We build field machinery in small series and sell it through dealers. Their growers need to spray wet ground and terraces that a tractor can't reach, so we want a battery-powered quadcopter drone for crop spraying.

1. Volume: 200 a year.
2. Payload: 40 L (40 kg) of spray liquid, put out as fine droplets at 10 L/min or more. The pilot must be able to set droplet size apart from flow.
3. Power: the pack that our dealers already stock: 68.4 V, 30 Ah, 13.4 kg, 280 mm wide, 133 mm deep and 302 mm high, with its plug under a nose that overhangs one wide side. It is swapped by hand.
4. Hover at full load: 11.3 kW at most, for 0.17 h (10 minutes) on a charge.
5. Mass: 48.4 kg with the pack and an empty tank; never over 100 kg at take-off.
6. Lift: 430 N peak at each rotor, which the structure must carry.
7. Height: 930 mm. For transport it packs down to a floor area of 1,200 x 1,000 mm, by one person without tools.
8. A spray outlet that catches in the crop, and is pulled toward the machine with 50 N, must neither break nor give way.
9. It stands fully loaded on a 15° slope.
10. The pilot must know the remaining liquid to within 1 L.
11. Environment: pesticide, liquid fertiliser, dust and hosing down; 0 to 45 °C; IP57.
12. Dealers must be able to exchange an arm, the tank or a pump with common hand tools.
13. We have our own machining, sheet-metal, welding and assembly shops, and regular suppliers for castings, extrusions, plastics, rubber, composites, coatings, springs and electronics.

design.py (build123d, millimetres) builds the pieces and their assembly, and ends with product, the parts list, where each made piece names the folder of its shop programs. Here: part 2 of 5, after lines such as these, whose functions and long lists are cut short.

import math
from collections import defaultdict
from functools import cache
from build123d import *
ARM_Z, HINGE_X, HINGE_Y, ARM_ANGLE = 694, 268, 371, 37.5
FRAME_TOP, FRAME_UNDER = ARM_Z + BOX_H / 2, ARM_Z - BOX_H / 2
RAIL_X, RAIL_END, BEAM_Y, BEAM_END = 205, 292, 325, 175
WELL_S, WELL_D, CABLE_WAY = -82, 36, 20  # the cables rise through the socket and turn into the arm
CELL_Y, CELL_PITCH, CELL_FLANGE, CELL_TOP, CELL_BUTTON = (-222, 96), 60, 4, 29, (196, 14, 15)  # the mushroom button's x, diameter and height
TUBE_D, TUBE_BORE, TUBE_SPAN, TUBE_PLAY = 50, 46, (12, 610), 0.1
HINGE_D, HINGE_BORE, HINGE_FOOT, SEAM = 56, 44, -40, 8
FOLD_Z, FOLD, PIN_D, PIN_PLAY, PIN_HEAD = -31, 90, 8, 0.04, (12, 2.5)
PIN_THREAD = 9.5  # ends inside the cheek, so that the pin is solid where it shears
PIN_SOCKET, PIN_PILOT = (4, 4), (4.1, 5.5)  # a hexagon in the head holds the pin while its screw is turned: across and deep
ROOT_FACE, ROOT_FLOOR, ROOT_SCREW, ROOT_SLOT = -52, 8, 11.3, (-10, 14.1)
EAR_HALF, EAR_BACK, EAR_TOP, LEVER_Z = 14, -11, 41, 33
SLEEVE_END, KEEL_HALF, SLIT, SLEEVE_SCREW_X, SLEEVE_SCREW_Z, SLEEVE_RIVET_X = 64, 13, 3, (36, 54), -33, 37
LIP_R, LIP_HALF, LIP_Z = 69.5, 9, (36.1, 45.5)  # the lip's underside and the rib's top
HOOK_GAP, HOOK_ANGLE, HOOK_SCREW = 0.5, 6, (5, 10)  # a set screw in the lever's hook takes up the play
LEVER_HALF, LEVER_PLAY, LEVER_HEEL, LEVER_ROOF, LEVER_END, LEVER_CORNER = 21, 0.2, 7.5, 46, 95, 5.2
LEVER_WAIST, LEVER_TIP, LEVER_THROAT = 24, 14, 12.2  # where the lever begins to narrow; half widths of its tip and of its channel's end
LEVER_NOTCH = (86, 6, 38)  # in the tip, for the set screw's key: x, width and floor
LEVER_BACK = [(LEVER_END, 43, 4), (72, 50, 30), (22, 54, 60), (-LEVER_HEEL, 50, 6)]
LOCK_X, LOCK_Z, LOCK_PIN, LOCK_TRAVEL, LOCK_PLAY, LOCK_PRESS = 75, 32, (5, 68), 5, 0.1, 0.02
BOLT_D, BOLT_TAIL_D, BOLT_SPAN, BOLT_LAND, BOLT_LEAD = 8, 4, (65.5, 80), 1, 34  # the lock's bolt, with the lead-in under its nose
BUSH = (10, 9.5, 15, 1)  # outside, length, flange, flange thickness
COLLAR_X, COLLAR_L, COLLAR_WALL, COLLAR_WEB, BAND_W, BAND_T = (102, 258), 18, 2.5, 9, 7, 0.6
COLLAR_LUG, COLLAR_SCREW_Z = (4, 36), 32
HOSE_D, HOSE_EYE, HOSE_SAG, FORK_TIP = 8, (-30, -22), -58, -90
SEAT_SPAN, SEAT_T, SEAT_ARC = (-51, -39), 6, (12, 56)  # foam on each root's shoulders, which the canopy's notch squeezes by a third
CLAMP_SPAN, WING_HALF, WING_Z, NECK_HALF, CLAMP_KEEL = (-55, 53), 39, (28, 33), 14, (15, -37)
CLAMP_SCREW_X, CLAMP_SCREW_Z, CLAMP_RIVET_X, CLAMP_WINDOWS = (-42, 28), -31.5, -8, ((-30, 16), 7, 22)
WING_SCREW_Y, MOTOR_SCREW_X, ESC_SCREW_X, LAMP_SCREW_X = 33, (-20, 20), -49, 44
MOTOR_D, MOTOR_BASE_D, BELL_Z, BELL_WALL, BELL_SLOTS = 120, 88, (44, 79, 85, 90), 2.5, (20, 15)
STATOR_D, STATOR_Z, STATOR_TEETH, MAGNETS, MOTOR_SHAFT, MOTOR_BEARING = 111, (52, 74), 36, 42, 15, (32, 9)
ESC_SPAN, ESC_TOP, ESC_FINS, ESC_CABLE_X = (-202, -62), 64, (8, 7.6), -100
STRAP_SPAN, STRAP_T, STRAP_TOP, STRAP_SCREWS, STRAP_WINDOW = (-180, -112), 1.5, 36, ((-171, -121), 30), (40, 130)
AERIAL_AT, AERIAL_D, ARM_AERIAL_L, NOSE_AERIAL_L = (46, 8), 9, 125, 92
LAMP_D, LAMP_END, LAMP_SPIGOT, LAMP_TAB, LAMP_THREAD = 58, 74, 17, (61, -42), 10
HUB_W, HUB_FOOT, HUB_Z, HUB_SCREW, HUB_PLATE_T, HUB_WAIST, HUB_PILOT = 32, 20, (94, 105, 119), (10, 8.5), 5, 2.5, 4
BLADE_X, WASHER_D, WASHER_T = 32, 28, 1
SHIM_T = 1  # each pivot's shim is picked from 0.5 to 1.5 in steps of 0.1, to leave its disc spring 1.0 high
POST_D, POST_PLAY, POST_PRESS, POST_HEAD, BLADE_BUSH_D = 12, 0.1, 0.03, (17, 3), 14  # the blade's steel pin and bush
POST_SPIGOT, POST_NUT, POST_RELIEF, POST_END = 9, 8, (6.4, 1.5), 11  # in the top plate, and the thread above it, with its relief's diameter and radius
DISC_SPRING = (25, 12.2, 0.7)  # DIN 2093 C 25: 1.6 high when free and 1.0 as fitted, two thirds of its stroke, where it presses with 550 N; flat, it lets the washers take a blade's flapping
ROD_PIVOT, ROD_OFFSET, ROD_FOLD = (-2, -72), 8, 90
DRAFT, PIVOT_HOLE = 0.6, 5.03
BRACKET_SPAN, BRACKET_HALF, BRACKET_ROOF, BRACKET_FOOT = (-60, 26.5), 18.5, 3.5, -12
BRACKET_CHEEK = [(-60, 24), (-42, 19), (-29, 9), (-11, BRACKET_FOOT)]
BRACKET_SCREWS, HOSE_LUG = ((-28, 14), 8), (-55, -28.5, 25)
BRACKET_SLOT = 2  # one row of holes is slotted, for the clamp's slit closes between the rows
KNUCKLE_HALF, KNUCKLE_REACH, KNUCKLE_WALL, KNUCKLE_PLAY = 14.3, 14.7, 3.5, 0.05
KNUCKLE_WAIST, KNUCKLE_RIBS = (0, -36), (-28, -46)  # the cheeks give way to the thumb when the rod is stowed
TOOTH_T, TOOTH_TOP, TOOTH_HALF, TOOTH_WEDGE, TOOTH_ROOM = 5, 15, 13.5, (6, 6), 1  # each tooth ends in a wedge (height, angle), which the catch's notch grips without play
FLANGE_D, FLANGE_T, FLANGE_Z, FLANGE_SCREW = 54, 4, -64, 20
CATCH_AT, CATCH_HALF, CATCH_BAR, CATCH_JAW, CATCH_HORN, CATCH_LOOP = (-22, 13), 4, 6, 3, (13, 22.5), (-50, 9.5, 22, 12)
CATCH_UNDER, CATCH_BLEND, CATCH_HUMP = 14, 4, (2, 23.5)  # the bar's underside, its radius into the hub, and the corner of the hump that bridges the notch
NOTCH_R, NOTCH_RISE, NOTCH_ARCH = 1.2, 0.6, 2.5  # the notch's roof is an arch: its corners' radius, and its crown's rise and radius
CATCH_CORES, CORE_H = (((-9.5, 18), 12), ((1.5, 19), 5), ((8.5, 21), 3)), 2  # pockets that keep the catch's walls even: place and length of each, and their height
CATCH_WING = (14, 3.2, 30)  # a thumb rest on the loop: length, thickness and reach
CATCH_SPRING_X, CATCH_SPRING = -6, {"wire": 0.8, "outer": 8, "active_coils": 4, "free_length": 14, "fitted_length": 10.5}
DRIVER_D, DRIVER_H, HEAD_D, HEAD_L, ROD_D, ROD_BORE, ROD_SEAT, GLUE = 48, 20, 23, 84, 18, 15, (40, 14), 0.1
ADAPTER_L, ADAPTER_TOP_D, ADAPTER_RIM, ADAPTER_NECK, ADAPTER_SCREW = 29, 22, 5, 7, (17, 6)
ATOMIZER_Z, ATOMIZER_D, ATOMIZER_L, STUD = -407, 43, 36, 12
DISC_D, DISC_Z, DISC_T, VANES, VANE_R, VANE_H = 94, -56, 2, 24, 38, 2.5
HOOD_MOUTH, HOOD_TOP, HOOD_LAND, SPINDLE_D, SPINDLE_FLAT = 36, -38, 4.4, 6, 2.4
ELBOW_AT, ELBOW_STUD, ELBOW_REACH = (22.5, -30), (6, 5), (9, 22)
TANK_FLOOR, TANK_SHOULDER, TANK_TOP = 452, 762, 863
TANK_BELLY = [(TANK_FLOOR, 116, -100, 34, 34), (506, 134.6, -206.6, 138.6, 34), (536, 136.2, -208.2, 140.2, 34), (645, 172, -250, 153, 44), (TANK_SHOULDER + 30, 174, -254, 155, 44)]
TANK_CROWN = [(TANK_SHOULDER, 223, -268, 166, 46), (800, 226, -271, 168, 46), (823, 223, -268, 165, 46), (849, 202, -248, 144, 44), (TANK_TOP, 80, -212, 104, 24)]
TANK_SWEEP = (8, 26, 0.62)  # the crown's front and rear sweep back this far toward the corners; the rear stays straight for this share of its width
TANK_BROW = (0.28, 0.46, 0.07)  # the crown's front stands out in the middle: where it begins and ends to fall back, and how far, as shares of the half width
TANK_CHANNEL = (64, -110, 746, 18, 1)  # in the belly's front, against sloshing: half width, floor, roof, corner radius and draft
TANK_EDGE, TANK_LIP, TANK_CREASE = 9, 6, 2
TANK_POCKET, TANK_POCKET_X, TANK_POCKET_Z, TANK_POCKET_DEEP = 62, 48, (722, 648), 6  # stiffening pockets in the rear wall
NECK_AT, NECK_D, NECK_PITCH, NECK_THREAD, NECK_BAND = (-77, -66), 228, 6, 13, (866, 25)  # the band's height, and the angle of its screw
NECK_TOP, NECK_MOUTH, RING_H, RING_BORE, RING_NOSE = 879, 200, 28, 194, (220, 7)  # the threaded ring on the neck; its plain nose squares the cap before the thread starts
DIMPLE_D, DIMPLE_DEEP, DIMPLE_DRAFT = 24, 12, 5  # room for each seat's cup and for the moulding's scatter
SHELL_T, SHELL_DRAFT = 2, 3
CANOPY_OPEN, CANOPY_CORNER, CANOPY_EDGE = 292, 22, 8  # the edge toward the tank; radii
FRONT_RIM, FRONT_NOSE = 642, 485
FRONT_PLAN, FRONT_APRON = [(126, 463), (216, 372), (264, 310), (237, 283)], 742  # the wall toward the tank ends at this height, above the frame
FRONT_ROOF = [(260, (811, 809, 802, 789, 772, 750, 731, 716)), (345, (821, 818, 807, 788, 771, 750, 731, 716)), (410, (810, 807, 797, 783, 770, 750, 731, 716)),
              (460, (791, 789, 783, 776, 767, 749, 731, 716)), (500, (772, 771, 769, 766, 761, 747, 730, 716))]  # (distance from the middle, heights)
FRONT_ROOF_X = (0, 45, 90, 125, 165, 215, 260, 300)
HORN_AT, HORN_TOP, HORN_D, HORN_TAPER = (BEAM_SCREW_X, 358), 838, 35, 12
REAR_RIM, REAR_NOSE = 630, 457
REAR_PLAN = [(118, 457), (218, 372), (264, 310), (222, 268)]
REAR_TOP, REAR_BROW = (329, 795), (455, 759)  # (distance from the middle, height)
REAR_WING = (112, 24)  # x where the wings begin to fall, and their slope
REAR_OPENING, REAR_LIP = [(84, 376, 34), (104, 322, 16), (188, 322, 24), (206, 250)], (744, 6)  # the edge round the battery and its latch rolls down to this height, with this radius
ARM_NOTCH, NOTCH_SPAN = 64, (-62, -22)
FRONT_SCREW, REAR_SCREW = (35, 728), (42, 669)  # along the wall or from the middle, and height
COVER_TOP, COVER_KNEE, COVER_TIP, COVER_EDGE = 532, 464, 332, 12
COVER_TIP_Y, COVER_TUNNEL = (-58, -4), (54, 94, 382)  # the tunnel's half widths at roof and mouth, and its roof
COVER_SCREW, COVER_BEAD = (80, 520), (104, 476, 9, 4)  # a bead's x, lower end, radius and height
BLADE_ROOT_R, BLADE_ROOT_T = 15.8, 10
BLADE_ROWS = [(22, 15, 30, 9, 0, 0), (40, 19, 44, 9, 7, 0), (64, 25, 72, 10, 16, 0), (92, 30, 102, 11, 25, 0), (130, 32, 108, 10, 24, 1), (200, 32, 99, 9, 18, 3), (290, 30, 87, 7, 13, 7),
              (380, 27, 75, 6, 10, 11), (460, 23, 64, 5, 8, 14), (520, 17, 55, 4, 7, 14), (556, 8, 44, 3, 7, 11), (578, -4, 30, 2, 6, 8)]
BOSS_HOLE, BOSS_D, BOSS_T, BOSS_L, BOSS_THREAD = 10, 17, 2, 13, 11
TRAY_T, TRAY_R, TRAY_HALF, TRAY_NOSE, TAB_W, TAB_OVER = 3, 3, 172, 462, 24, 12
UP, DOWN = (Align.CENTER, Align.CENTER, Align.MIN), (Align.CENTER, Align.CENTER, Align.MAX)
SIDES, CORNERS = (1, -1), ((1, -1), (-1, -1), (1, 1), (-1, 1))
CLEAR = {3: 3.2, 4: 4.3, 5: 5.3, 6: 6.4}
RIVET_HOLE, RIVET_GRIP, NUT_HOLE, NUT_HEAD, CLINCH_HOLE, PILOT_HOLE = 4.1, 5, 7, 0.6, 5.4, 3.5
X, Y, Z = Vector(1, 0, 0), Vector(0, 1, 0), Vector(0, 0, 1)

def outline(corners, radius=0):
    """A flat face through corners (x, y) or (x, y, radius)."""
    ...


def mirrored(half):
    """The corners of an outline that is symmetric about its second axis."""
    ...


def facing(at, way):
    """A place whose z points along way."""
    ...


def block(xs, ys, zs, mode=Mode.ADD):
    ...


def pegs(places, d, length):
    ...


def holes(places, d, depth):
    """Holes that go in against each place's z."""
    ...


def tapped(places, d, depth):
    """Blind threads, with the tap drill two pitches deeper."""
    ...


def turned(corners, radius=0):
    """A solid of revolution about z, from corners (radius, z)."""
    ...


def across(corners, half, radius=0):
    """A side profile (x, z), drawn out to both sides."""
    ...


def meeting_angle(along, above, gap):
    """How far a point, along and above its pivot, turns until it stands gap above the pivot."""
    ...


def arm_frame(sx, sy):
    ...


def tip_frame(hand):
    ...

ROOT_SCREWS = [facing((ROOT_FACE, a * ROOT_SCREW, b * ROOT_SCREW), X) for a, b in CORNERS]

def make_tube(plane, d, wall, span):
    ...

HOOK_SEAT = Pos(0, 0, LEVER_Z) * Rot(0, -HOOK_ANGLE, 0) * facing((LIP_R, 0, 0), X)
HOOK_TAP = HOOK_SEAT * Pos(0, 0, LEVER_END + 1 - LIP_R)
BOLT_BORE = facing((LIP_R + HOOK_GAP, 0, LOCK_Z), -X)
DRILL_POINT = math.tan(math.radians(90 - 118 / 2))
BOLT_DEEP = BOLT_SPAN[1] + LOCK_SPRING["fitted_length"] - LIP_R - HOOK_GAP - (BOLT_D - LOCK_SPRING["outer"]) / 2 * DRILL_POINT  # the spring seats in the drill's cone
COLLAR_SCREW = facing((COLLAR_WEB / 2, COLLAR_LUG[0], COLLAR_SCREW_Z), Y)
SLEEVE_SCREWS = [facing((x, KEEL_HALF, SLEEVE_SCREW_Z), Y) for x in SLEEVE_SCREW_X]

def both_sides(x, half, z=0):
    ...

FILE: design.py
def root_section():
    with BuildSketch() as section:
        Circle(HINGE_D / 2)
        add(outline(mirrored([(HINGE_D / 2, 0), (HINGE_D / 2, HINGE_FOOT, 2)])))
        add(outline(mirrored([(EAR_HALF, 0), (EAR_HALF, EAR_TOP, 0.5)])))
        Circle(CABLE_WAY / 2, mode=Mode.SUBTRACT)
    return section.sketch


def make_root():
    """The fixed half of the hinge: a fork below for the fold's pin, an ear above for the lever."""
    with BuildPart() as root:
        extrude(Plane.YZ.offset(ROOT_FACE) * root_section(), amount=SEAM - ROOT_FACE)
        block((ROOT_FACE, EAR_BACK), (-HINGE_D, HINGE_D), (HINGE_D / 2, EAR_TOP), Mode.SUBTRACT)
        add(across([(ROOT_FACE, HINGE_FOOT), (SEAM, HINGE_FOOT, SEAM), (SEAM, EAR_TOP), (ROOT_FACE, EAR_TOP)], HINGE_D), mode=Mode.INTERSECT)
        holes([facing((SEAM, 0, 0), X)], HINGE_BORE, SEAM - ROOT_FACE - ROOT_FLOOR)
        block((ROOT_SLOT[0], SEAM), (-ROOT_SLOT[1], ROOT_SLOT[1]), (HINGE_FOOT, 0), Mode.SUBTRACT)
        holes([p * Pos(0, 0, ROOT_FLOOR) for p in ROOT_SCREWS], CLEAR[6], ROOT_FLOOR)
        holes([facing((0, HINGE_D / 2, z), Y) for z in (FOLD_Z, LEVER_Z)], PIN_D, HINGE_D)
    return root.part


def sleeve_section():
    with BuildSketch() as section:
        Circle(HINGE_D / 2)
        add(outline(mirrored([(KEEL_HALF, 0), (KEEL_HALF, HINGE_FOOT, 0.5)])))
        add(outline(mirrored([(LIP_HALF, 0), (LIP_HALF, LIP_Z[1], 0.5)])))
        Circle(HINGE_BORE / 2, mode=Mode.SUBTRACT)
    return section.sketch


def make_sleeve():
    """The moving half: clamps the tube, with a tongue on the fold's pin and a lip for the lever."""
    tongue = FOLD_Z - HINGE_FOOT
    lean = math.radians(HOOK_ANGLE)
    nose = [(HOOK_SEAT.position.X - (z - HOOK_SEAT.position.Z) * math.tan(lean), z) for z in (LIP_Z[0], HOOK_SEAT.position.Z + 1.9)]
    with BuildPart() as sleeve:
        extrude(Plane.YZ.offset(-tongue) * sleeve_section(), amount=LIP_R + 1 + tongue)
        with BuildSketch(Plane.XZ):
            add(outline([(0, HINGE_FOOT), (SLEEVE_END, HINGE_FOOT), (SLEEVE_END, LIP_Z[0]), *nose, (SLEEVE_END + 1, LIP_Z[1]), (SEAM, LIP_Z[1]), (SEAM, FOLD_Z + tongue), (0, FOLD_Z + tongue)]))
            with Locations((0, FOLD_Z)):
                Circle(tongue)
        extrude(amount=HINGE_D, both=True, mode=Mode.INTERSECT)
        for side in SIDES:
            block((-tongue, SEAM), (side * KEEL_HALF, side * HINGE_D), (HINGE_FOOT, 0), Mode.SUBTRACT)
        holes([facing((SLEEVE_END, 0, 0), X)], TUBE_D, SLEEVE_END - TUBE_SPAN[0])
        with Locations(facing((SLEEVE_END, 0, 0), X)):
            Cone(TUBE_D / 2 - 0.5, TUBE_D / 2 + 0.5, 1, align=DOWN, mode=Mode.SUBTRACT)
        block((-tongue, SLEEVE_END), (-SLIT / 2, SLIT / 2), (HINGE_FOOT, 0), Mode.SUBTRACT)
        holes([facing((0, KEEL_HALF, FOLD_Z), Y)], BUSH[0], 2 * KEEL_HALF)
        holes(SLEEVE_SCREWS, CLEAR[4], KEEL_HALF)
        holes(SLEEVE_SCREWS, 4, 2 * KEEL_HALF)
        holes([facing((SLEEVE_RIVET_X, HINGE_D / 2, 0), Y)], RIVET_HOLE, HINGE_D)
    return sleeve.part


def make_lever():
    """Swings on the root's ear and hooks over the sleeve's lip. Its set screw bears on the lip's nose, in line with the lever's pin; its tip guides the lock's bolt at nose and tail."""
    foot, half = LEVER_Z - LEVER_HEEL, EAR_HALF + LEVER_PLAY

    def plan(side):
        return outline([*side, *[(c[0], -c[1], *c[2:]) for c in reversed(side)]])

    with BuildPart() as lever:
        add(across([(-LEVER_HEEL, foot, LEVER_HEEL), (LEVER_END, foot, 3), *LEVER_BACK], LEVER_HALF))
        with BuildSketch(Plane.XY.offset(foot)):
            add(plan([(-LEVER_HEEL, LEVER_HALF), (LEVER_WAIST, LEVER_HALF, 100), (LEVER_END, LEVER_TIP)]))
        extrude(amount=LEVER_Z, mode=Mode.INTERSECT)
        with BuildSketch(Plane.XY.offset(LEVER_ROOF)):
            add(plan([(-2 * LEVER_HEEL, half), (LEVER_WAIST, half, 100), (LIP_R + HOOK_GAP, LEVER_THROAT, LEVER_CORNER)]))
        extrude(amount=foot - LEVER_ROOF, mode=Mode.SUBTRACT)
        with BuildSketch(Plane.XZ), Locations((LOCK_X + LOCK_TRAVEL / 2, LOCK_Z)):
            SlotOverall(LOCK_TRAVEL + LOCK_PIN[0], LOCK_PIN[0] + 2 * LOCK_PLAY)
        extrude(amount=LEVER_HALF, both=True, mode=Mode.SUBTRACT)
        with BuildSketch(Plane.XY.offset(LEVER_NOTCH[2])), Locations((LEVER_END, 0)):
            SlotCenterToCenter(2 * (LEVER_END - LEVER_NOTCH[0]), LEVER_NOTCH[1])
        extrude(amount=LEVER_HALF, mode=Mode.SUBTRACT)
        holes([facing((0, LEVER_HALF, LEVER_Z), Y)], PIN_D + 0.02, 2 * LEVER_HALF)
        with Locations(BOLT_BORE):
            add(turned([(0, 0), (BOLT_D / 2, 0), (BOLT_D / 2, -BOLT_DEEP), (0, -BOLT_DEEP - BOLT_D / 2 * DRILL_POINT)]), mode=Mode.SUBTRACT)
        holes([BOLT_BORE], BOLT_TAIL_D, LEVER_END - LIP_R)
        holes([HOOK_TAP], HOOK_SCREW[0], LEVER_END + 2 - LIP_R)
    return lever.part


def make_pin(grip, play):
    """A headed pin; a screw in its other end keeps it in."""
    r, (head_d, head_t), (flats, deep) = (PIN_D - play) / 2, PIN_HEAD, PIN_SOCKET
    with BuildPart() as pin:
        add(turned([(0, head_t), (head_d / 2 - 0.6, head_t), (head_d / 2, head_t - 0.6), (head_d / 2, 0), (r, 0), (r, 0.5 - grip), (r - 0.5, -grip), (0, -grip)]))
        tapped([facing((0, 0, -grip), -Z)], 5, PIN_THREAD)
        holes([Pos(0, 0, head_t)], *PIN_PILOT)
        with BuildSketch(Plane.XY.offset(head_t)):
            RegularPolygon(flats / 2, 6, major_radius=False)
        extrude(amount=-deep, mode=Mode.SUBTRACT)
    return pin.part


FOLD_GRIP, LEVER_GRIP = HINGE_D + 0.1, 2 * LEVER_HALF + 0.2


def make_lock_bolt():
    """Springs under the sleeve's lip; when the lever is pressed shut, the lip's corner pushes it back by its lead-in."""
    (nose, shoulder), r = BOLT_SPAN, (BOLT_D - LOCK_PLAY) / 2
    with BuildPart() as bolt:
        with Locations(facing((0, 0, 0), X)):
            add(turned([(0, nose), (r, nose), (r, shoulder), ((BOLT_TAIL_D - LOCK_PLAY) / 2, shoulder), ((BOLT_TAIL_D - LOCK_PLAY) / 2, LEVER_END - 0.4), ((BOLT_TAIL_D - LOCK_PLAY) / 2 - 0.4, LEVER_END), (0, LEVER_END)]))
        split(bisect_by=Plane(Pos(nose, 0, r - BOLT_LAND) * Rot(0, 90 - BOLT_LEAD, 0)))
        holes([facing((LOCK_X, r, 0), Y)], LOCK_PIN[0] - LOCK_PRESS, BOLT_D)
    return bolt.part


def make_lock_pin():
    """The handle by which two fingers draw the bolt. A knurl in its middle holds it there."""
    r, half = (size / 2 for size in LOCK_PIN)
    with BuildPart() as pin:
        Cylinder(r, 2 * half)
        chamfer(pin.edges().filter_by(GeomType.CIRCLE), 0.5)
    return pin.part


def make_canopy_seat():
    with BuildPart() as seat:
        with BuildSketch(Plane.XY.rotated((SEAT_ARC[0], 0, 0))), Locations((sum(SEAT_SPAN) / 2, (HINGE_D + SEAT_T) / 2)):
            Rectangle(SEAT_SPAN[1] - SEAT_SPAN[0], SEAT_T)
        revolve(axis=Axis.X, revolution_arc=SEAT_ARC[1] - SEAT_ARC[0])
    return seat.part


def make_arm_tube(hand):
    """Bought cut and drilled; the holes at its tip lean with the rotor."""
    with BuildPart() as tube:
        add(make_tube(Plane.YZ, TUBE_D - TUBE_PLAY, (TUBE_D - TUBE_PLAY - TUBE_BORE) / 2, TUBE_SPAN))
        holes([facing((SLEEVE_RIVET_X, TUBE_D / 2, 0), Y), tip_frame(hand) * facing((CLAMP_RIVET_X, TUBE_D / 2, 0), Y)], RIVET_HOLE, TUBE_D)
        with BuildSketch(Plane(tip_frame(hand) * Pos(ESC_CABLE_X, 0, 0))):
            SlotOverall(44, 24)
        extrude(amount=TUBE_D, mode=Mode.SUBTRACT)
    return tube.part


def make_collar(fork, drilled=True):
    """A slit collar with an eye for the hose, or a fork for the stowed rod with a window for the hose. A screw through its lugs and a band beside its web close it."""
    r, rod_z = TUBE_D / 2, ROD_PIVOT[1] - ROD_OFFSET
    with BuildSketch() as web:
        Circle(r + COLLAR_WALL + 1)
        if fork:
            add(outline(mirrored([(10, -r), (ROD_D / 2 + 4, rod_z + 14), (ROD_D / 2 + 4, FORK_TIP + 8), (ROD_D / 2 + 6, FORK_TIP, 1), (ROD_D / 2 + 2.5, FORK_TIP, 1), (ROD_D / 2, FORK_TIP + 8), (ROD_D / 2, rod_z)])))
            add(outline(mirrored([(6.5, -r - 5), (ROD_D / 2, rod_z + ROD_D / 2 + 3)]), 2), mode=Mode.SUBTRACT)
            with Locations((0, rod_z)):
                Circle(ROD_D / 2, mode=Mode.SUBTRACT)
        else:
            SlotArc(Edge.make_line(Vector(HOSE_EYE) * 0.6, HOSE_EYE), 3)
            with Locations(HOSE_EYE):
                Circle(HOSE_D / 2 + 3.2)
                Circle(HOSE_D / 2 + 0.5, mode=Mode.SUBTRACT)
    with BuildPart() as collar:
        extrude(Plane.YZ * web.sketch, amount=COLLAR_WEB / 2, taper=1)
        for start, end, radius in ((COLLAR_WEB / 2, COLLAR_WEB, r + COLLAR_WALL + 0.6), (COLLAR_WEB, COLLAR_L, r + COLLAR_WALL)):
            with BuildSketch(Plane.YZ.offset(start)):
                Circle(radius)
            extrude(amount=end - start, taper=1.5)
        with BuildSketch(Plane.YZ):
            add(outline(mirrored([(COLLAR_LUG[0], r), (*COLLAR_LUG, 1)])))
        extrude(amount=COLLAR_WEB, taper=DRAFT)
        with BuildSketch(Plane.YZ.offset(COLLAR_L)):
            Circle(r - TUBE_PLAY / 2 + COLLAR_L * math.tan(math.radians(DRAFT)))
            Rectangle(SLIT, TUBE_D, align=(Align.CENTER, Align.MIN))
        extrude(amount=-COLLAR_L, taper=DRAFT, mode=Mode.SUBTRACT)
        if drilled:
            holes([COLLAR_SCREW], CLEAR[3], 2 * COLLAR_LUG[0])
    return collar.part


# ======== Arm tip ========
WING_SCREWS = [facing((x, side * WING_SCREW_Y, WING_Z[0]), -Z) for x in (*MOTOR_SCREW_X, ESC_SCREW_X) for side in SIDES]
WING_TAPS = [p * Pos(0, 0, WING_Z[0] - WING_Z[1]) for p in WING_SCREWS]
CLAMP_SCREWS = [facing((x, CLAMP_KEEL[0], CLAMP_SCREW_Z), Y) for x in CLAMP_SCREW_X]
KEEL_TAPS = [facing((x, side * BRACKET_SCREWS[1], CLAMP_KEEL[1]), -Z) for x in BRACKET_SCREWS[0] for side in SIDES]
STRAP_TAPS = [p for x in STRAP_SCREWS[0] for p in both_sides(x, TUBE_D / 2, STRAP_SCREWS[1])]
AERIAL_SEAT = facing((*AERIAL_AT, CLAMP_KEEL[1]), -Z)
HUB_HOLES = [(a * HUB_SCREW[0], b * HUB_SCREW[1]) for a, b in CORNERS]
RELIEF_Z = HUB_Z[2] + HUB_PLATE_T - 0.5


def clamp_section(bore=TUBE_D):
    with BuildSketch() as section:
        Circle(HINGE_D / 2)
        add(outline(mirrored([(CLAMP_KEEL[0], 0), (CLAMP_KEEL[0], CLAMP_KEEL[1], 0.5)])))
        add(outline(mirrored([(NECK_HALF, 0), (NECK_HALF + 4, WING_Z[0] - 7), (NECK_HALF + 4, WING_Z[0], 2), (WING_HALF, WING_Z[0], 1), (WING_HALF, WING_Z[1], 1)])))
        Circle(bore / 2, mode=Mode.SUBTRACT)
    return section.sketch


def make_motor_clamp():
    windows, width, height = CLAMP_WINDOWS
    with BuildPart() as clamp:
        extrude(Plane.YZ.offset(CLAMP_SPAN[0]) * clamp_section(), amount=CLAMP_SPAN[1] - CLAMP_SPAN[0])
        with Locations(facing((CLAMP_SPAN[0], 0, 0), -X)):
            Cone(TUBE_D / 2 - 0.5, TUBE_D / 2 + 0.5, 1, align=DOWN, mode=Mode.SUBTRACT)
        block(CLAMP_SPAN, (-SLIT / 2, SLIT / 2), (CLAMP_KEEL[1], 0), Mode.SUBTRACT)
        with BuildSketch(Plane.XZ), Locations(*[(x, 0) for x in windows]):
            SlotOverall(height, width, rotation=90)
        extrude(amount=HINGE_D, both=True, mode=Mode.SUBTRACT)
        holes(WING_SCREWS, CLEAR[5], WING_Z[1] - WING_Z[0])
        holes(CLAMP_SCREWS, CLEAR[4], CLAMP_KEEL[0])
        holes(CLAMP_SCREWS, 4, 2 * CLAMP_KEEL[0])
        holes([*KEEL_TAPS, AERIAL_SEAT], 4, 17)
        holes([facing((CLAMP_RIVET_X, HINGE_D / 2, 0), Y)], RIVET_HOLE, HINGE_D)
        holes([facing((LAMP_SCREW_X, HINGE_D / 2, 0), Y)], CLEAR[4], HINGE_D)
    return clamp.part


def make_motor_base():
    """The motor's foot, and the tower that holds its bearings and stator."""
    outside, width = MOTOR_BEARING
    foot, top, seat = WING_Z[1], BELL_Z[1], outside / 2
    with BuildPart() as base:
        add(turned([(seat, foot), (MOTOR_BASE_D / 2, foot), (MOTOR_BASE_D / 2, BELL_Z[0] - 1, 2), (seat + 8, BELL_Z[0] - 1), (seat + 8, STATOR_Z[0]), (seat + 5, STATOR_Z[0]), (seat + 5, top), (seat, top), (seat, top - width),
                    (seat - 2, top - width), (seat - 2, foot + 4 + width), (seat, foot + 4 + width)]))
        holes(WING_TAPS[:4], 5, 9)
    return base.part


def make_motor_stator():
    """Laminations on a spoked carrier, with a coil on every tooth."""
    height, yoke = STATOR_Z[1] - STATOR_Z[0], 38
    with BuildPart() as stator:
        with BuildSketch(Plane.XY.offset(STATOR_Z[0])):
            Circle(yoke + 3)
            Circle(MOTOR_BEARING[0] / 2 + 5, mode=Mode.SUBTRACT)
            with PolarLocations(30.5, 6):
                SlotOverall(22, 11, rotation=90, mode=Mode.SUBTRACT)
        extrude(amount=height)
        with Locations((0, 0, sum(STATOR_Z) / 2)), PolarLocations((yoke + STATOR_D / 2) / 2 + 0.9, STATOR_TEETH):
            Box(STATOR_D / 2 - yoke - 2, 6, height + 7)
    return stator.part


def make_motor_bell():
    """The turning can with its magnets, cooling slots and shaft."""
    rim, slots, lid, top = BELL_Z
    r, shaft = MOTOR_D / 2, MOTOR_SHAFT / 2 - 0.02
    with BuildPart() as bell:
        add(turned([(0, WING_Z[1] + 1), (shaft + 3, WING_Z[1] + 1), (shaft + 3, WING_Z[1] + 3.9), (shaft, WING_Z[1] + 3.9), (shaft, slots + 0.1), (20, slots + 0.1), (24, lid), (r - BELL_WALL, lid), (r - BELL_WALL, rim), (r, rim), (r, top, 2.5),
                    (shaft, top), (shaft, top + HUB_PILOT - 1), (shaft - 0.5, top + HUB_PILOT - 0.5), (0, top + HUB_PILOT - 0.5)]))
        with Locations((0, 0, sum(STATOR_Z) / 2)), PolarLocations(r - BELL_WALL - 0.6, MAGNETS):
            Box(1.8, 7, STATOR_Z[1] - STATOR_Z[0])
        with Locations((0, 0, (slots + lid) / 2)), PolarLocations(r, BELL_SLOTS[0]):
            Box(14, BELL_SLOTS[1], lid - slots - 1, mode=Mode.SUBTRACT)
        holes([Pos(*at, top) for at in HUB_HOLES], 5, 9)
    return bell.part


def make_esc():
    """The motor's controller, which comes wired to it: a finned case that straddles the tube, with two ears on the clamp."""
    (back, nose), half, deck = ESC_SPAN, TUBE_D / 2, ESC_TOP - 13
    with BuildPart() as esc:
        with BuildSketch(Plane.XY.offset(12)), Locations(((back + nose) / 2, 0)):
            RectangleRounded(nose - back, 2 * half, 5)
        extrude(amount=deck - 12)
        with Locations((back + 1 + ESC_FINS[1] * ESC_FINS[0] / 2, 0, deck)), GridLocations(ESC_FINS[1], 0, ESC_FINS[0], 1):
            Box(3, 2 * half - 4, ESC_TOP - deck, align=UP)
        for span, width, top in (((-136, -102), half - 2, ESC_TOP - 2), ((-96, -84), half - 4, ESC_TOP - 4), ((-79, -66), half - 7, ESC_TOP - 6)):
            with BuildSketch(Plane.YZ.offset(span[0])):
                add(outline(mirrored([(width, deck - 1), (width, top, 5)])))
            extrude(amount=span[1] - span[0])
        for side in SIDES:
            with BuildSketch(Plane.XY.offset(WING_Z[1])):
                add(outline([(nose - 14, side * (half - 2)), (ESC_SCREW_X + 6, side * (half - 2), 2), (ESC_SCREW_X + 6, side * WING_HALF, 5), (nose, side * WING_HALF, 5)]))
            extrude(amount=9)
        holes([facing((nose, 0, 0), X)], TUBE_D - TUBE_PLAY, nose - back)
        holes(WING_TAPS[4:], 5, 9)
        holes(STRAP_TAPS, 4, 9)
    return esc.part


def make_strap():
    r, (length, arc) = TUBE_D / 2, STRAP_WINDOW
    with BuildPart() as strap:
        with BuildSketch(Plane.YZ.offset(STRAP_SPAN[0])):
            for radius, mode in ((r + STRAP_T, Mode.ADD), (r, Mode.SUBTRACT)):
                Circle(radius, mode=mode)
                Rectangle(2 * radius, STRAP_TOP, align=(Align.CENTER, Align.MIN), mode=mode)
        extrude(amount=STRAP_SPAN[1] - STRAP_SPAN[0])
        fillet(strap.edges().filter_by(Axis.Y).group_by(Axis.Z)[-1], 5)
        with BuildSketch(Plane.XY.rotated((arc / 2 - 90, 0, 0)).rotated((-arc, 0, 0))), Locations((sum(STRAP_SPAN) / 2, r)):
            Rectangle(length, 10)
        revolve(axis=Axis.X, revolution_arc=arc, mode=Mode.SUBTRACT)
        holes([p * Pos(0, 0, STRAP_T) for p in STRAP_TAPS], CLEAR[4], STRAP_T)
    return strap.part


def make_lamp():
    """A clear lamp with a ringed lens, which plugs the clamp's end. The atomizer's lead lies in a groove of its spigot and tab, and a notch lets the aerial's lead by."""
    face, spigot = CLAMP_SPAN[1], TUBE_D / 2 - 0.1
    with BuildPart() as lamp:
        with Locations(facing((0, 0, 0), X)):
            add(turned([(0, face - LAMP_SPIGOT), (spigot - 1, face - LAMP_SPIGOT), (spigot, face - LAMP_SPIGOT + 1), (spigot, face), (LAMP_D / 2, face), (LAMP_D / 2, face + 9), (LAMP_D / 2 - 4, face + 10), (LAMP_D / 2 - 6, LAMP_END - 2, 2),
                        (17, LAMP_END - 2), (16, LAMP_END - 3.5), (14, LAMP_END - 1), (10, LAMP_END - 1), (9, LAMP_END - 2.5), (6, LAMP_END, 4), (0, LAMP_END)]))
        with BuildSketch(Plane.YZ.offset(face + 1)):
            add(outline(mirrored([(8, -LAMP_D / 2 + 5), (8, LAMP_TAB[1], 3)])))
        extrude(amount=2 * (LAMP_TAB[0] - face - 1))
        holes(both_sides(LAMP_SCREW_X, TUBE_D / 2), 4, LAMP_THREAD)
        block((face - LAMP_SPIGOT, AERIAL_AT[0] + 3), (AERIAL_AT[1] - 3, AERIAL_AT[1] + 3), (-TUBE_D / 2, -10), Mode.SUBTRACT)
        block((face - LAMP_SPIGOT, LAMP_TAB[0] + 2.7), (-2.7, 2.7), (LAMP_TAB[1], -6), Mode.SUBTRACT)
    return lamp.part


def make_aerial(length):
    with BuildPart() as aerial:
        add(turned([(0, -6), (2, -6), (2, 0), (AERIAL_D / 2 + 1, 0), (AERIAL_D / 2 + 1, 16), (AERIAL_D / 2, 20), (AERIAL_D / 2 - 1, length, 3), (0, length)]))
    return aerial.part


def make_hub():
    """Its arms and the top plate hold each blade's pin at both ends."""
    under, seat, top = HUB_Z
    with BuildPart() as hub:
        with BuildSketch(Plane.XY.offset(under)):
            SlotCenterToCenter(2 * BLADE_X, HUB_W)
        extrude(amount=seat - under)
        block((-HUB_FOOT, HUB_FOOT), (-HUB_W / 2, HUB_W / 2), (BELL_Z[3], under))
        block((HUB_W / 2 - BLADE_X, BLADE_X - HUB_W / 2), (-HUB_W / 2, HUB_W / 2), (seat, top))
        holes([Pos(side * BLADE_X, 0, seat) for side in SIDES], POST_D, seat - under)
        holes([Pos(*at, top) for at in HUB_HOLES], CLEAR[5], top - BELL_Z[3])
        holes([facing((0, 0, BELL_Z[3]), -Z)], MOTOR_SHAFT, HUB_PILOT)
    return hub.part


def make_hub_plate(spigot=POST_SPIGOT):
    half = HUB_W / 2
    with BuildPart() as plate:
        with BuildSketch():
            SlotCenterToCenter(2 * BLADE_X, HUB_W)
            with Locations(*[(0, side * (half + 100 - HUB_WAIST)) for side in SIDES]):
                Circle(100, mode=Mode.SUBTRACT)
            with Locations(*[(side * BLADE_X, 0) for side in SIDES]):
                Circle(spigot / 2, mode=Mode.SUBTRACT)
            with Locations(*HUB_HOLES):
                Circle(CLEAR[5] / 2, mode=Mode.SUBTRACT)
        extrude(amount=HUB_PLATE_T)
    return plate.part

def make_blade_pin():
    """Pressed into the hub from below. A nut, tightened to 8 N m, draws the top plate on its shoulder, so that the disc spring alone sets the blade's friction."""
    (under, seat, top), (head_d, head_t), plate, (root, cove) = HUB_Z, POST_HEAD, HUB_Z[2] + HUB_PLATE_T, POST_RELIEF
    tight, journal, spigot, thread = (size / 2 for size in (POST_D + POST_PRESS, POST_D - POST_PLAY, POST_SPIGOT - PIN_PLAY, POST_NUT))
    with BuildPart() as pin:
        add(turned([(0, under - head_t), (head_d / 2, under - head_t), (head_d / 2, under), (tight, under), (tight, seat - 1), (journal, seat - 0.5), (journal, top), (spigot, top), (spigot, RELIEF_Z), (thread, RELIEF_Z),
                    (thread, plate + POST_END - 0.8), (thread - 0.8, plate + POST_END), (0, plate + POST_END)]))
        with Locations((0, 0, RELIEF_Z)):
            Torus(root / 2 + cove, cove, mode=Mode.SUBTRACT)
    return pin.part


def make_disc_spring():
    outside, bore, t = DISC_SPRING
    high = HUB_Z[2] - HUB_Z[1] - BLADE_ROOT_T - 2 * WASHER_T - SHIM_T
    return turned([(outside / 2, 0), (outside / 2, t), (bore / 2, high), (bore / 2, high - t)])


def make_blade(hand):
    """Lies along x about its pivot; hand 1 turns anticlockwise, with its leading edge toward +y."""
    sections = []
    for x, lead, chord, thick, pitch, rise in BLADE_ROWS:
        camber = 0.04 * chord * min(pitch, 6) / 6
        upper, lower = ([(lead - chord * u, side * thick * t + camber * 4 * u * (1 - u)) for u, t in ((0, 0.06), (0.08, 0.33), (0.3, 0.5), (0.65, 0.36), (1, 0.06))] for side in SIDES)
        place = Pos(x, 0, rise) * Rot(hand * pitch, 0, 0)
        upper, lower = ([(place * Pos(0, hand * y, z)).position for y, z in face] for face in (upper, lower))
        sections.append(Wire([Edge.make_spline(upper), Edge.make_line(upper[-1], lower[-1]), Edge.make_spline(lower[::-1]), Edge.make_line(lower[0], upper[0])]))
    with BuildPart() as blade:
        add(Solid.make_loft(sections))
        with BuildSketch():
            Circle(BLADE_ROOT_R)
            Rectangle(BLADE_ROWS[0][0] + 4, 2 * BLADE_ROOT_R, align=(Align.MIN, Align.CENTER))
            Circle(BLADE_BUSH_D / 2, mode=Mode.SUBTRACT)
        extrude(amount=BLADE_ROOT_T / 2, both=True)
    return blade.part


# ======== Spray rod ========
BRACKET_TOP = CLAMP_KEEL[1] - ROD_PIVOT[1]
CEILING = BRACKET_TOP - BRACKET_ROOF
CATCH_OPEN = meeting_angle(CATCH_HORN[0] - CATCH_AT[0], CATCH_HORN[1] - CATCH_AT[1], CEILING - CATCH_AT[1])
LEAN = math.tan(math.radians(DRAFT))
BRACKET_HOLES = [facing((x - ROD_PIVOT[0], side * BRACKET_SCREWS[1], CEILING), -Z) for x in BRACKET_SCREWS[0] for side in SIDES]
DRIVER_TAPS = [*[Pos(0, side * FLANGE_SCREW, 0) for side in SIDES], *[facing((side * FLANGE_SCREW, 0, -DRIVER_H), -Z) for side in SIDES]]
HEAD_Z = FLANGE_Z - FLANGE_T - DRIVER_H
ROD_SPAN = (ATOMIZER_Z + ADAPTER_L - ROD_SEAT[1], HEAD_Z - HEAD_L + ROD_SEAT[0])
SPINDLE_END = DISC_Z + 2 * DISC_T
ADAPTER_SCREWS = [Rot(0, 0, turn) * Pos(ADAPTER_SCREW[0], 0) for turn in range(45, 360, 90)]
ELBOW = Plane((ELBOW_AT[0], 0, ELBOW_AT[1]), x_dir=Z, z_dir=X).location


def flank(side, height):
    """Where a tooth's wedge, and the notch that grips it, lie at a height above the pivot."""
    return ROD_OFFSET + side * (TOOTH_T / 2 - (height - TOOTH_TOP + TOOTH_WEDGE[0]) * math.tan(math.radians(TOOTH_WEDGE[1])))


def make_bracket(drilled=True):
    """A channel under the motor clamp. Its end wall stops the lowered rod."""
    (back, end), half, depth = BRACKET_SPAN, BRACKET_HALF, BRACKET_TOP - BRACKET_FOOT
    stop, room = ROD_OFFSET + KNUCKLE_REACH + KNUCKLE_PLAY, KNUCKLE_HALF + 0.6
    with BuildPart() as bracket:
        with BuildSketch(Plane.XY.offset(BRACKET_TOP)):
            add(outline([(back, -half), (end, -half, 3), (end, half, 3), (back, half)]))
        extrude(amount=-depth, taper=DRAFT)
        with BuildSketch(Plane.XY.offset(BRACKET_TOP)), Locations((HOSE_LUG[0], HOSE_LUG[1] + 2)):
            RectangleRounded(3.6, 20, 1)
        extrude(amount=HOSE_LUG[2] - BRACKET_TOP - HOSE_D, taper=DRAFT)
        with BuildSketch(Plane.XY.offset(BRACKET_FOOT)):
            add(outline([(back - 5, -room), (stop, -room), (stop, room), (back - 5, room)]))
        extrude(amount=CEILING - BRACKET_FOOT, taper=DRAFT, mode=Mode.SUBTRACT)
        add(across([(back - 5, BRACKET_CHEEK[0][1]), *BRACKET_CHEEK, (back - 5, BRACKET_FOOT)], half), mode=Mode.SUBTRACT)
        pegs([facing((CATCH_SPRING_X, 0, CEILING), -Z)], CATCH_SPRING["outer"] - 2.2, 2.5)
        holes(BRACKET_HOLES[::2], CLEAR[4], BRACKET_ROOF)
        with BuildSketch(Plane.XY.offset(CEILING)), Locations(*[tuple(p.position)[:2] for p in BRACKET_HOLES[1::2]]):
            SlotCenterToCenter(BRACKET_SLOT, CLEAR[4], rotation=90)
        extrude(amount=BRACKET_ROOF, taper=DRAFT, mode=Mode.SUBTRACT)
        if drilled:
            holes([facing((x, half, z), Y) for x, z in ((0, 0), CATCH_AT)], PIVOT_HOLE, 2 * half)
            holes([facing((HOSE_LUG[0] + 3, *HOSE_LUG[1:]), X)], HOSE_D + 1, 6)
    return bracket.part


def make_knuckle(drilled=True):
    """Two ribbed cheeks on a web. The web's top is the tooth that holds the rod down, the deck's end the tooth that holds it stowed."""
    mid, half, inner, deck = ROD_OFFSET, KNUCKLE_HALF, KNUCKLE_HALF - KNUCKLE_WALL, (ROD_OFFSET - TOOTH_T / 2, ROD_OFFSET + TOOTH_T / 2)
    parting, foot, (waist_x, waist_z), root, heel = Plane.YZ.offset(mid), FLANGE_Z - 1, KNUCKLE_WAIST, TOOTH_TOP - TOOTH_WEDGE[0], TOOTH_TOP - CATCH_JAW - 1
    with BuildPart() as knuckle:
        with BuildSketch(parting):
            add(outline(mirrored([(inner, deck[0]), (inner, foot), (half, foot), (half, deck[1])])))
        extrude(amount=-mid - TOOTH_TOP, taper=DRAFT)
        with BuildSketch(parting):
            for side in SIDES:
                add(outline([(side * inner, foot), (side * half, foot), (side * half, deck[1]), (side * inner, deck[1])]))
            with Locations(*[(0, z) for z in KNUCKLE_RIBS]):
                Rectangle(inner + half, 2.2)
        extrude(amount=KNUCKLE_REACH, taper=DRAFT)
        add(across([(-root, deck[1]), (-TOOTH_TOP, flank(1, TOOTH_TOP)), (-TOOTH_TOP, flank(-1, TOOTH_TOP)), (-heel, flank(-1, heel)), (-8, 2), (mid - KNUCKLE_REACH, -12), (mid - KNUCKLE_REACH, waist_z + 10), (waist_x, waist_z), (waist_x, foot),
                    (mid + KNUCKLE_REACH, foot), (mid + KNUCKLE_REACH, -4), (deck[1], deck[1])], half), mode=Mode.INTERSECT)
        block((mid - KNUCKLE_WALL / 2, mid + KNUCKLE_WALL / 2), (-inner - 1, inner + 1), (foot, deck[1] - 1))
        add(across([(deck[0], deck[0]), (deck[1], deck[0]), (deck[1], root), (flank(1, TOOTH_TOP), TOOTH_TOP), (flank(-1, TOOTH_TOP), TOOTH_TOP), (deck[0], root)], TOOTH_HALF))
        with BuildPart(mode=Mode.PRIVATE) as flange:
            pegs([Pos(mid, 0, FLANGE_Z - FLANGE_T)], FLANGE_D, FLANGE_T)
            add(across([(mid + x, z) for x, z in mirrored([(FLANGE_D, FLANGE_Z - FLANGE_T), (FLANGE_D, FLANGE_Z - FLANGE_D * LEAN), (0, FLANGE_Z)])], FLANGE_D), mode=Mode.INTERSECT)
        add(flange.part)
        holes([Pos(mid, 0, FLANGE_Z) * p for p in DRIVER_TAPS[:2]], CLEAR[4], FLANGE_T)
        if drilled:
            holes([facing((0, half, 0), Y)], PIVOT_HOLE, 2 * half)
    return knuckle.part


def make_catch(drilled=True):
    """A notch that a spring wedges on the knuckle's tooth; pressing the loop or its wing down lifts it. Its pivot is level with the jaws, so that a load doesn't."""
    (x, z), (loop_x, loop_z, loop_l, loop_h), under = CATCH_AT, CATCH_LOOP, CATCH_UNDER
    jaw, roof, top = TOOTH_TOP - CATCH_JAW, TOOTH_TOP + TOOTH_ROOM, TOOTH_TOP + CATCH_BAR
    near, far = flank(-1, jaw), flank(1, jaw)
    notch = [(near, jaw), (flank(-1, roof), roof, NOTCH_R), (ROD_OFFSET, roof + NOTCH_RISE, NOTCH_ARCH), (flank(1, roof), roof, NOTCH_R), (far, jaw)]
    with BuildPart() as catch:
        with BuildSketch(Plane.XZ):
            add(outline([(x + 4.6, z - 2.2), (x + 6.2, under, CATCH_BLEND), (near - 4.5, under), (near - 1.6, jaw), *notch, (far + 1.6, jaw), (far + 5.5, TOOTH_TOP), (far + 5.5, TOOTH_TOP + 3),
                         CATCH_HORN, (ROD_OFFSET, CATCH_HUMP[1]), CATCH_HUMP, (CATCH_HUMP[0] - 3.5, top), (x + 6, top), (x - 1, z + 4.4)]))
        extrude(amount=TOOTH_HALF, both=True, taper=DRAFT)
        for side in SIDES:
            with BuildSketch(Plane.XZ.offset(side * TOOTH_HALF)):
                for at, length in CATCH_CORES:
                    with Locations(at):
                        SlotOverall(length, CORE_H)
            extrude(amount=side * (1 - TOOTH_HALF), taper=1, mode=Mode.SUBTRACT)
        with BuildSketch(Plane.XZ):
            SlotArc(Edge.make_line(CATCH_AT, (loop_x + loop_l / 2 - 2, loop_z + 2)), 5)
            with Locations((loop_x, loop_z)):
                SlotOverall(loop_l, loop_h)
                SlotOverall(loop_l - 5, loop_h - 5, mode=Mode.SUBTRACT)
        extrude(amount=CATCH_HALF, both=True, taper=DRAFT)
        with BuildSketch(Plane.XZ), Locations((loop_x, loop_z + (loop_h - CATCH_WING[1]) / 2 + 0.3)):
            SlotOverall(*CATCH_WING[:2])
        extrude(amount=-CATCH_WING[2], taper=DRAFT)
        with BuildSketch(Plane.XZ), Locations(CATCH_AT):
            Circle(5.2)
        extrude(amount=KNUCKLE_HALF, both=True, taper=DRAFT)
        pegs([Pos(CATCH_SPRING_X, 0, top - 1)], CATCH_SPRING["outer"] - 2.2, 3)
        with BuildSketch(Plane.XZ), Locations(CATCH_AT):
            Circle(PIVOT_HOLE / 2 - (0 if drilled else 0.5))
        extrude(amount=KNUCKLE_HALF, both=True, taper=0 if drilled else -1, mode=Mode.SUBTRACT)
    return catch.part


def make_driver():
    """The atomizer's speed controller, potted in a finned ring."""
    r = DRIVER_D / 2
    fins = [corner for z in (-6, -10, -14) for corner in ((r, z + 0.8), (r - 1, z + 0.8), (r - 1, z - 0.8), (r, z - 0.8))]
    with BuildPart() as driver:
        add(turned([(0, 0), (r, 0), *fins, (r, -DRIVER_H), (0, -DRIVER_H)]))
        holes(DRIVER_TAPS, 4, 9.5)
    return driver.part


def make_rod_head():
    seat = ROD_SEAT[0] - HEAD_L
    with BuildPart() as head:
        add(turned([(ROD_BORE / 2, 0), (FLANGE_D / 2, 0), (FLANGE_D / 2, -FLANGE_T), (HEAD_D / 2, -FLANGE_T, 3), (HEAD_D / 2, 1 - HEAD_L), (HEAD_D / 2 - 1, -HEAD_L), ((ROD_D + GLUE) / 2 + 0.4, -HEAD_L), ((ROD_D + GLUE) / 2, 0.4 - HEAD_L),
                    ((ROD_D + GLUE) / 2, seat), (ROD_BORE / 2, seat)]))
        holes([Pos(side * FLANGE_SCREW, 0) for side in SIDES], CLEAR[4], FLANGE_T)
    return head.part


def make_rod():
    return make_tube(Plane.XY, ROD_D, (ROD_D - ROD_BORE) / 2, ROD_SPAN)


def make_adapter():
    seat, bore = ADAPTER_L - ROD_SEAT[1], (ROD_D + GLUE) / 2
    with BuildPart() as adapter:
        add(turned([((STUD + GLUE) / 2, 0), (ATOMIZER_D / 2, 0), (ATOMIZER_D / 2, ADAPTER_RIM), (ADAPTER_TOP_D / 2, ADAPTER_L - ADAPTER_NECK), (ADAPTER_TOP_D / 2, ADAPTER_L), (bore + 0.4, ADAPTER_L), (bore, ADAPTER_L - 0.4), (bore, seat), ((STUD + GLUE) / 2, seat)]))
        holes([p * Pos(0, 0, ADAPTER_L) for p in ADAPTER_SCREWS], 6, ADAPTER_L - ADAPTER_SCREW[1])
        holes([p * Pos(0, 0, ADAPTER_L) for p in ADAPTER_SCREWS], CLEAR[3], ADAPTER_L)
    return adapter.part


def make_atomizer_case():
    """A finned motor between two end rings, with a hollow pilot for its lead. The elbow's port leads to a spout over the disc."""
    r, foot, spout = ATOMIZER_D / 2, -ATOMIZER_L, HOOD_MOUTH / 2 - 5
    fins = [corner for z in range(-6, -24, -4) for corner in ((r - 0.7, z + 1), (r - 2.5, z + 1), (r - 2.5, z - 1), (r - 0.7, z - 1))]
    with BuildPart() as case:
        add(turned([(3, STUD), (STUD / 2, STUD), (STUD / 2, 0), (r, 0), (r, -3), (r - 0.7, -3), *fins, (r - 0.7, -25), (r, -25), (r, foot + 2), (r - 2, foot), (SPINDLE_D / 2, foot), (SPINDLE_D / 2, -24), (15, -24), (15, -4),
                    (0, -4), (0, -1), (3, -1)]))
        pegs([ELBOW * Pos(0, 0, -4)], 11, 4)
        pegs([facing((spout, 0, foot), -Z)], 6, 10)
        holes([ELBOW], ELBOW_STUD[0], ELBOW_STUD[1] + 1)
        holes([ELBOW], 3.9, ELBOW_AT[0] - spout)
        holes([facing((spout, 0, foot - 10), -Z)], 4, 18)
        holes(ADAPTER_SCREWS, 3, 7)
    return case.part


def make_atomizer_rotor():
    r = SPINDLE_D / 2 - 0.02
    with BuildPart() as rotor:
        add(turned([(0, -4.1), (14.5, -4.1), (14.5, -23.9), (r, -23.9), (r, SPINDLE_END), (0, SPINDLE_END)]))
        block((SPINDLE_FLAT - 0.02, r), (-r, r), (SPINDLE_END, SPINDLE_END + 11), Mode.SUBTRACT)
        holes([facing((0, 0, SPINDLE_END), -Z)], 3, 7)
    return rotor.part


def make_disc():
    """Throws the liquid off between its vanes. It sits on the spindle's flat; a ramp on each vane centres the hood."""
    deck, rim, cone = DISC_Z + DISC_T, DISC_Z + DISC_T + VANE_H, DISC_D / 2 - HOOD_LAND
    with BuildPart() as disc:
        pegs([Pos(0, 0, DISC_Z)], DISC_D, DISC_T)
        with PolarLocations(0, VANES):
            add(across([(VANE_R, deck), (DISC_D / 2 - 0.5, deck), (DISC_D / 2 - 0.5, rim), (cone, rim), (cone - 2, rim + 1.15), (VANE_R, rim + 1.15)], 0.7))
        with BuildSketch(Plane.XY.offset(deck)):
            Circle(SPINDLE_D / 2 + 2.2)
        extrude(amount=10, taper=1)
        with BuildSketch(Plane.XY.offset(SPINDLE_END)):
            Circle(SPINDLE_D / 2)
            with Locations((SPINDLE_FLAT + 1, 0)):
                Rectangle(2, SPINDLE_D, mode=Mode.SUBTRACT)
        extrude(amount=10, taper=-0.8, mode=Mode.SUBTRACT)
        holes([Pos(0, 0, SPINDLE_END)], CLEAR[3], 2 * DISC_T)
    return disc.part


def make_hood():
    """A cone that is welded on the disc's vanes, and turns with it."""
    rim, mouth = DISC_Z + DISC_T + VANE_H, HOOD_MOUTH / 2
    with BuildPart() as hood:
        add(turned([(mouth, HOOD_TOP), (mouth + 6, HOOD_TOP), (DISC_D / 2 - 4, rim + DISC_T + 0.4), (DISC_D / 2, rim + DISC_T), (DISC_D / 2, rim), (DISC_D / 2 - HOOD_LAND, rim), (mouth + 5.4, HOOD_TOP - DISC_T), (mouth, HOOD_TOP - DISC_T)]))
    return hood.part


# ======== Tank, cap and covers ========


def tank_loft(rows, wall, crown=False):
    """A body through the rows' rounded outlines, with its level edges rounded, but for the crease at the pump cover's rim."""
    outlines = []
    for z, half, front, rear, corner in rows_inside(rows, wall):
        side = [(half, front), (half, rear)]
        if crown:
            side = [(TANK_BROW[0] * half, front - TANK_BROW[2] * half), (TANK_BROW[1] * half, front), (half, front + TANK_SWEEP[0]), (half, rear - TANK_SWEEP[1]), (TANK_SWEEP[2] * half, rear)]
        outlines.append(Pos(0, 0, z) * outline(mirrored(side), corner))
    body = Solid.make_loft([face.outer_wire() for face in outlines], ruled=True)
    return body.fillet(TANK_EDGE - wall, [e for e in body.edges().filter_by(Plane.XY) if abs(e.center().Z - COVER_TOP) > 10])


def rows_inside(rows, wall):
    """The rows of the room that a wall of even thickness leaves."""

    def moved(column, sign):
        line = [Vector(sign * row[column], row[0]) for row in rows]
        normals = [Vector(0, 1), *(Vector(a.Y - b.Y, b.X - a.X).normalized() for a, b in zip(line, line[1:])), Vector(0, -1)]
        return [p + (m + n) * (wall / (1 + m.dot(n))) for p, m, n in zip(line, normals, normals[1:])]

    return [((f.Y + r.Y) / 2, s.X, -f.X, r.X, row[4] - wall) for s, f, r, row in zip(moved(1, 1), moved(2, -1), moved(3, 1), rows)]


def tank_body(wall=0):
    """The tank's outside, or with a wall the room in it."""
    rear = Plane(origin=(0, TANK_BELLY[-1][3] + 2, 0), x_dir=(1, 0, 0), z_dir=(0, -1, 0))
    neck, lean, (half, floor, roof, corner, draft) = NECK_D / 2 - wall, math.radians(DIMPLE_DRAFT), TANK_CHANNEL
    dimple = DIMPLE_D / 2 + wall * math.tan(math.pi / 4 - lean / 2)
    with BuildPart() as pockets:
        with BuildSketch(rear), Locations(*[(x, z) for x in (-TANK_POCKET_X, TANK_POCKET_X) for z in TANK_POCKET_Z]):
            RectangleRounded(TANK_POCKET + 2.3 * wall, TANK_POCKET + 2.3 * wall, 16 + 1.15 * wall)
        extrude(amount=TANK_POCKET_DEEP + 4 + wall, taper=30)
    with BuildPart() as channel:
        with BuildSketch(Plane.XY.offset(TANK_FLOOR)):
            add(outline(mirrored([(half + wall, -RAIL_END), (half + wall, floor + wall)])))
        extrude(amount=roof + wall - TANK_FLOOR, taper=draft)
        fillet([e for e in channel.edges() if e.center().Z > TANK_FLOOR + 1 and e.center().Y > corner - RAIL_END], corner + wall)
    with BuildPart() as dimples:
        with Locations(*[(side * CELL_BUTTON[0], y, TANK_SHOULDER + DIMPLE_DEEP + wall) for side in SIDES for y in CELL_Y]):
            add(turned([(0, 0), (dimple, 0, 2 + wall), (dimple + math.tan(lean) * (DIMPLE_DEEP + 1), -DIMPLE_DEEP - 1), (0, -DIMPLE_DEEP - 1)]))
    with BuildPart() as body:
        add(tank_loft(TANK_BELLY, wall))
        add(channel.part, mode=Mode.SUBTRACT)
        fillet(body.edges(Select.NEW), TANK_LIP - wall)
        for solid in (tank_loft(TANK_CROWN, wall, True), Pos(*NECK_AT) * turned([(0, TANK_TOP - 40), (neck, TANK_TOP - 40), (neck, NECK_TOP - wall, 6 - wall), (0, NECK_TOP - wall)])):
            add(solid)
            fillet(body.edges(Select.NEW), TANK_CREASE + wall)
        add([pockets.part, dimples.part], mode=Mode.SUBTRACT)
    return body.part


def canopy_walls(plan, nose, rim, wall):
    """The drafted walls of a canopy, less a wall's thickness, as a tall solid."""
    with BuildPart() as walls:
        with BuildSketch(Plane.XY.offset(rim)) as base:
            with BuildLine():
                Polyline(*[(-x, y) for x, y in plan], *reversed(plan))
                if nose > plan[0][1]:
                    ThreePointArc(plan[0], (0, nose), (-plan[0][0], plan[0][1]))
                else:
                    Line(plan[0], (-plan[0][0], plan[0][1]))
            make_face()
            if wall:
                offset(amount=-wall, kind=Kind.INTERSECTION)
            fillet(base.vertices(), CANOPY_CORNER - wall)
        extrude(amount=205, taper=SHELL_DRAFT)
    return walls.part


@cache
def front_canopy_body(wall=0):
    """The front canopy as a solid, or with a wall the tool that it is formed over. Its nose points to +y."""
    crests = []
    for y, heights in FRONT_ROOF:
        half = [Vector(x, y, z - 1.06 * wall) for x, z in zip(FRONT_ROOF_X, heights)]
        crest = [*[Vector(-p.X, y, p.Z) for p in half[:0:-1]], *half]
        foot = [crest[-1], Vector(crest[-1].X, y, FRONT_RIM - 20), Vector(crest[0].X, y, FRONT_RIM - 20), crest[0]]
        crests.append(Wire([Edge.make_spline(crest, parameters=[p.X for p in crest]), *(Edge.make_line(a, b) for a, b in zip(foot, foot[1:]))]))
    with BuildPart() as horns:
        with BuildSketch(Plane.XZ) as horn:
            foot = HORN_D / 2 - wall + 90 * math.tan(math.radians(HORN_TAPER))
            Polygon((0, HORN_TOP - 90), (foot, HORN_TOP - 90), (HORN_D / 2 - wall, HORN_TOP - wall), (0, HORN_TOP - wall), align=None)
            fillet(horn.vertices().group_by(Axis.Y)[-1].sort_by(Axis.X)[-1], 6 - wall)
        revolve()
    with BuildPart() as body:
        add(canopy_walls(FRONT_PLAN, FRONT_NOSE, FRONT_RIM, wall))
        add(Solid.make_loft(crests), mode=Mode.INTERSECT)
        fillet(body.faces().sort_by(Axis.Z)[-1].edges(), CANOPY_EDGE - wall)
        with Locations(*[(side * HORN_AT[0], HORN_AT[1]) for side in SIDES]):
            add(horns.part)
        fillet([e for e in body.edges(Select.NEW) if e.center().Z < HORN_TOP - 20 and e.geom_type != GeomType.LINE], 8 + wall)
    return body.part


def rear_opening():
    return outline(mirrored(REAR_OPENING))


@cache
def rear_canopy_body(wall=0):
    """The rear canopy as a solid, or with a wall the tool that it is formed over."""
    fall = Vector(0, REAR_BROW[0] - REAR_TOP[0], REAR_BROW[1] - REAR_TOP[1])
    ridge, tip = REAR_WING[0] - 0.2 * wall, -(400 - REAR_WING[0]) * math.tan(math.radians(REAR_WING[1]))
    (floor, roll), rise = REAR_LIP, REAR_TOP[1] + 20 - REAR_LIP[0]
    with BuildPart() as recess:
        with BuildSketch(Plane.XY.offset(floor + rise)):
            add(rear_opening())
            offset(amount=wall + rise * math.tan(math.radians(SHELL_DRAFT)), kind=Kind.INTERSECTION)
        extrude(amount=-rise - wall, taper=SHELL_DRAFT)
    with BuildPart() as body:
        with BuildSketch(Plane((0, *REAR_TOP), x_dir=(1, 0, 0), z_dir=-fall)), Locations((0, -wall)):
            add(outline([(-400, -400), (400, -400), (400, tip), (ridge, 0, 30), (-ridge, 0, 30), (-400, tip)]))
        extrude(amount=250, both=True)
        add(canopy_walls(REAR_PLAN, REAR_NOSE, REAR_RIM, wall), mode=Mode.INTERSECT)
        roof = body.faces().filter_by(lambda f: f.normal_at().Z > 0.5)
        fillet([e for e in roof.edges() if sum(e in f.edges() for f in roof) == 1], CANOPY_EDGE - wall)
        split(bisect_by=Plane((0, CANOPY_OPEN - 4, REAR_TOP[1]), z_dir=(0, 1, -math.tan(math.radians(SHELL_DRAFT)))))
        add(recess.part, mode=Mode.SUBTRACT)
        fillet([e for e in body.edges(Select.NEW) if e.bounding_box().min.Z > floor + roll], roll - wall)
    return body.part


@cache
def pump_cover_body(wall=0, top=COVER_TOP):
    """The black cover as a solid, or with a wall the tool that it is formed over."""
    _, half, front, rear, corner = TANK_BELLY[2]
    grown, lean = SHELL_T - wall, math.tan(math.radians(SHELL_DRAFT)) * (TANK_BELLY[2][0] - top)
    (roof, mouth, height), (bead_x, bead_z, bead_r, proud) = COVER_TUNNEL, COVER_BEAD
    with BuildPart() as body:
        with BuildSketch(Plane.XY.offset(top)), Locations((0, (front + rear) / 2)):
            Rectangle(2 * (half + grown - lean), rear - front + 2 * (BOSS_T + grown - lean))
        extrude(amount=COVER_TIP + wall - top, taper=SHELL_DRAFT)
        for knee, tip in zip((front, rear), COVER_TIP_Y):
            split(bisect_by=Plane((0, tip, COVER_TIP), z_dir=Vector(0, COVER_TIP - COVER_KNEE, knee - tip) * (knee - tip)).offset(wall))
        with BuildSketch(Plane.XZ):
            Polygon((-2 * mouth + roof, 2 * COVER_TIP - height), (2 * mouth - roof, 2 * COVER_TIP - height), (roof, height), (-roof, height), align=None)
            if wall:
                offset(amount=wall, kind=Kind.INTERSECTION)
        extrude(amount=300, both=True, mode=Mode.SUBTRACT)
        valleys = [e for e in body.edges().filter_by(Axis.Y) if abs(e.center().Z - height - wall) < 0.1]
        ridges = [e for e in body.edges() if e.center().Z < COVER_TOP - 1 and e not in valleys]
        fillet(ridges, COVER_EDGE - wall)
        with Locations(*[Pos(band_place(side * bead_x, bead_z, 2).position) * Rot(SHELL_DRAFT, 0, 0) * Pos(0, bead_r - proud - BOSS_T - SHELL_T) for side in SIDES]):
            add(turned([(0, 0), (bead_r - wall, 0, 5 - wall), (bead_r - wall, top - bead_z + 5), (0, top - bead_z + 5)]).moved(Pos(0, 0, wall)))
        split(bisect_by=Plane.XY.offset(top), keep=Keep.BOTTOM)
    return body.part


def shell_of(body):
    return body() - body(SHELL_T)


def trim_canopy(rim, up_to):
    """Opens the canopy in the builder toward the tank, and notches it for the two arm roots."""
    block((-2 * RAIL_X, 2 * RAIL_X), (0, CANOPY_OPEN), (rim - 1, up_to), Mode.SUBTRACT)
    for side in SIDES:
        with BuildSketch(Plane(arm_frame(side, 1) * Plane.YZ.offset(NOTCH_SPAN[0]).location)) as notch:
            Circle(ARM_NOTCH / 2)
            Rectangle(ARM_NOTCH, ARM_Z - rim + 5, align=(Align.CENTER, Align.MAX))
        extrude(notch.sketch, amount=NOTCH_SPAN[1] - NOTCH_SPAN[0], mode=Mode.SUBTRACT)


def wall_tab(point, normal, rim, sheet, screw_z):
    """For a tray's tab that lies against a canopy's wall: where its bend begins, its angle, and how far up it the screw sits."""
    way, draft, reach = math.copysign(1, screw_z - sheet), math.radians(SHELL_DRAFT), TRAY_T + TRAY_R
    axis_z = sheet + way * reach
    start = Vector(point) - normal * ((SHELL_T + reach + (axis_z - rim) * math.sin(draft)) / math.cos(draft))
    return Plane((start.X, start.Y, sheet), x_dir=normal, z_dir=Z * way).location, 90 + way * SHELL_DRAFT, abs(screw_z - axis_z)


def tab_leg(tab):
    """Where a tab's straight leg begins; its z points away from the wall."""
    return tab[0] * Pos(0, 0, TRAY_T + TRAY_R) * Rot(0, -tab[1], 0) * Pos(0, 0, -TRAY_T - TRAY_R)


def canopy_screw(tab):
    return tab_leg(tab) * Pos(tab[2], 0, -SHELL_T) * Rot(180, 0, 0)


CHEEK = (Vector(FRONT_PLAN[1]) - Vector(FRONT_PLAN[0])).normalized()
FRONT_TABS = [wall_tab((side * p.X, p.Y), Vector(-side * CHEEK.Y, CHEEK.X), FRONT_RIM, FRAME_UNDER - TRAY_T, FRONT_SCREW[1]) for side in SIDES for p in [Vector(FRONT_PLAN[0]) + CHEEK * FRONT_SCREW[0]]]
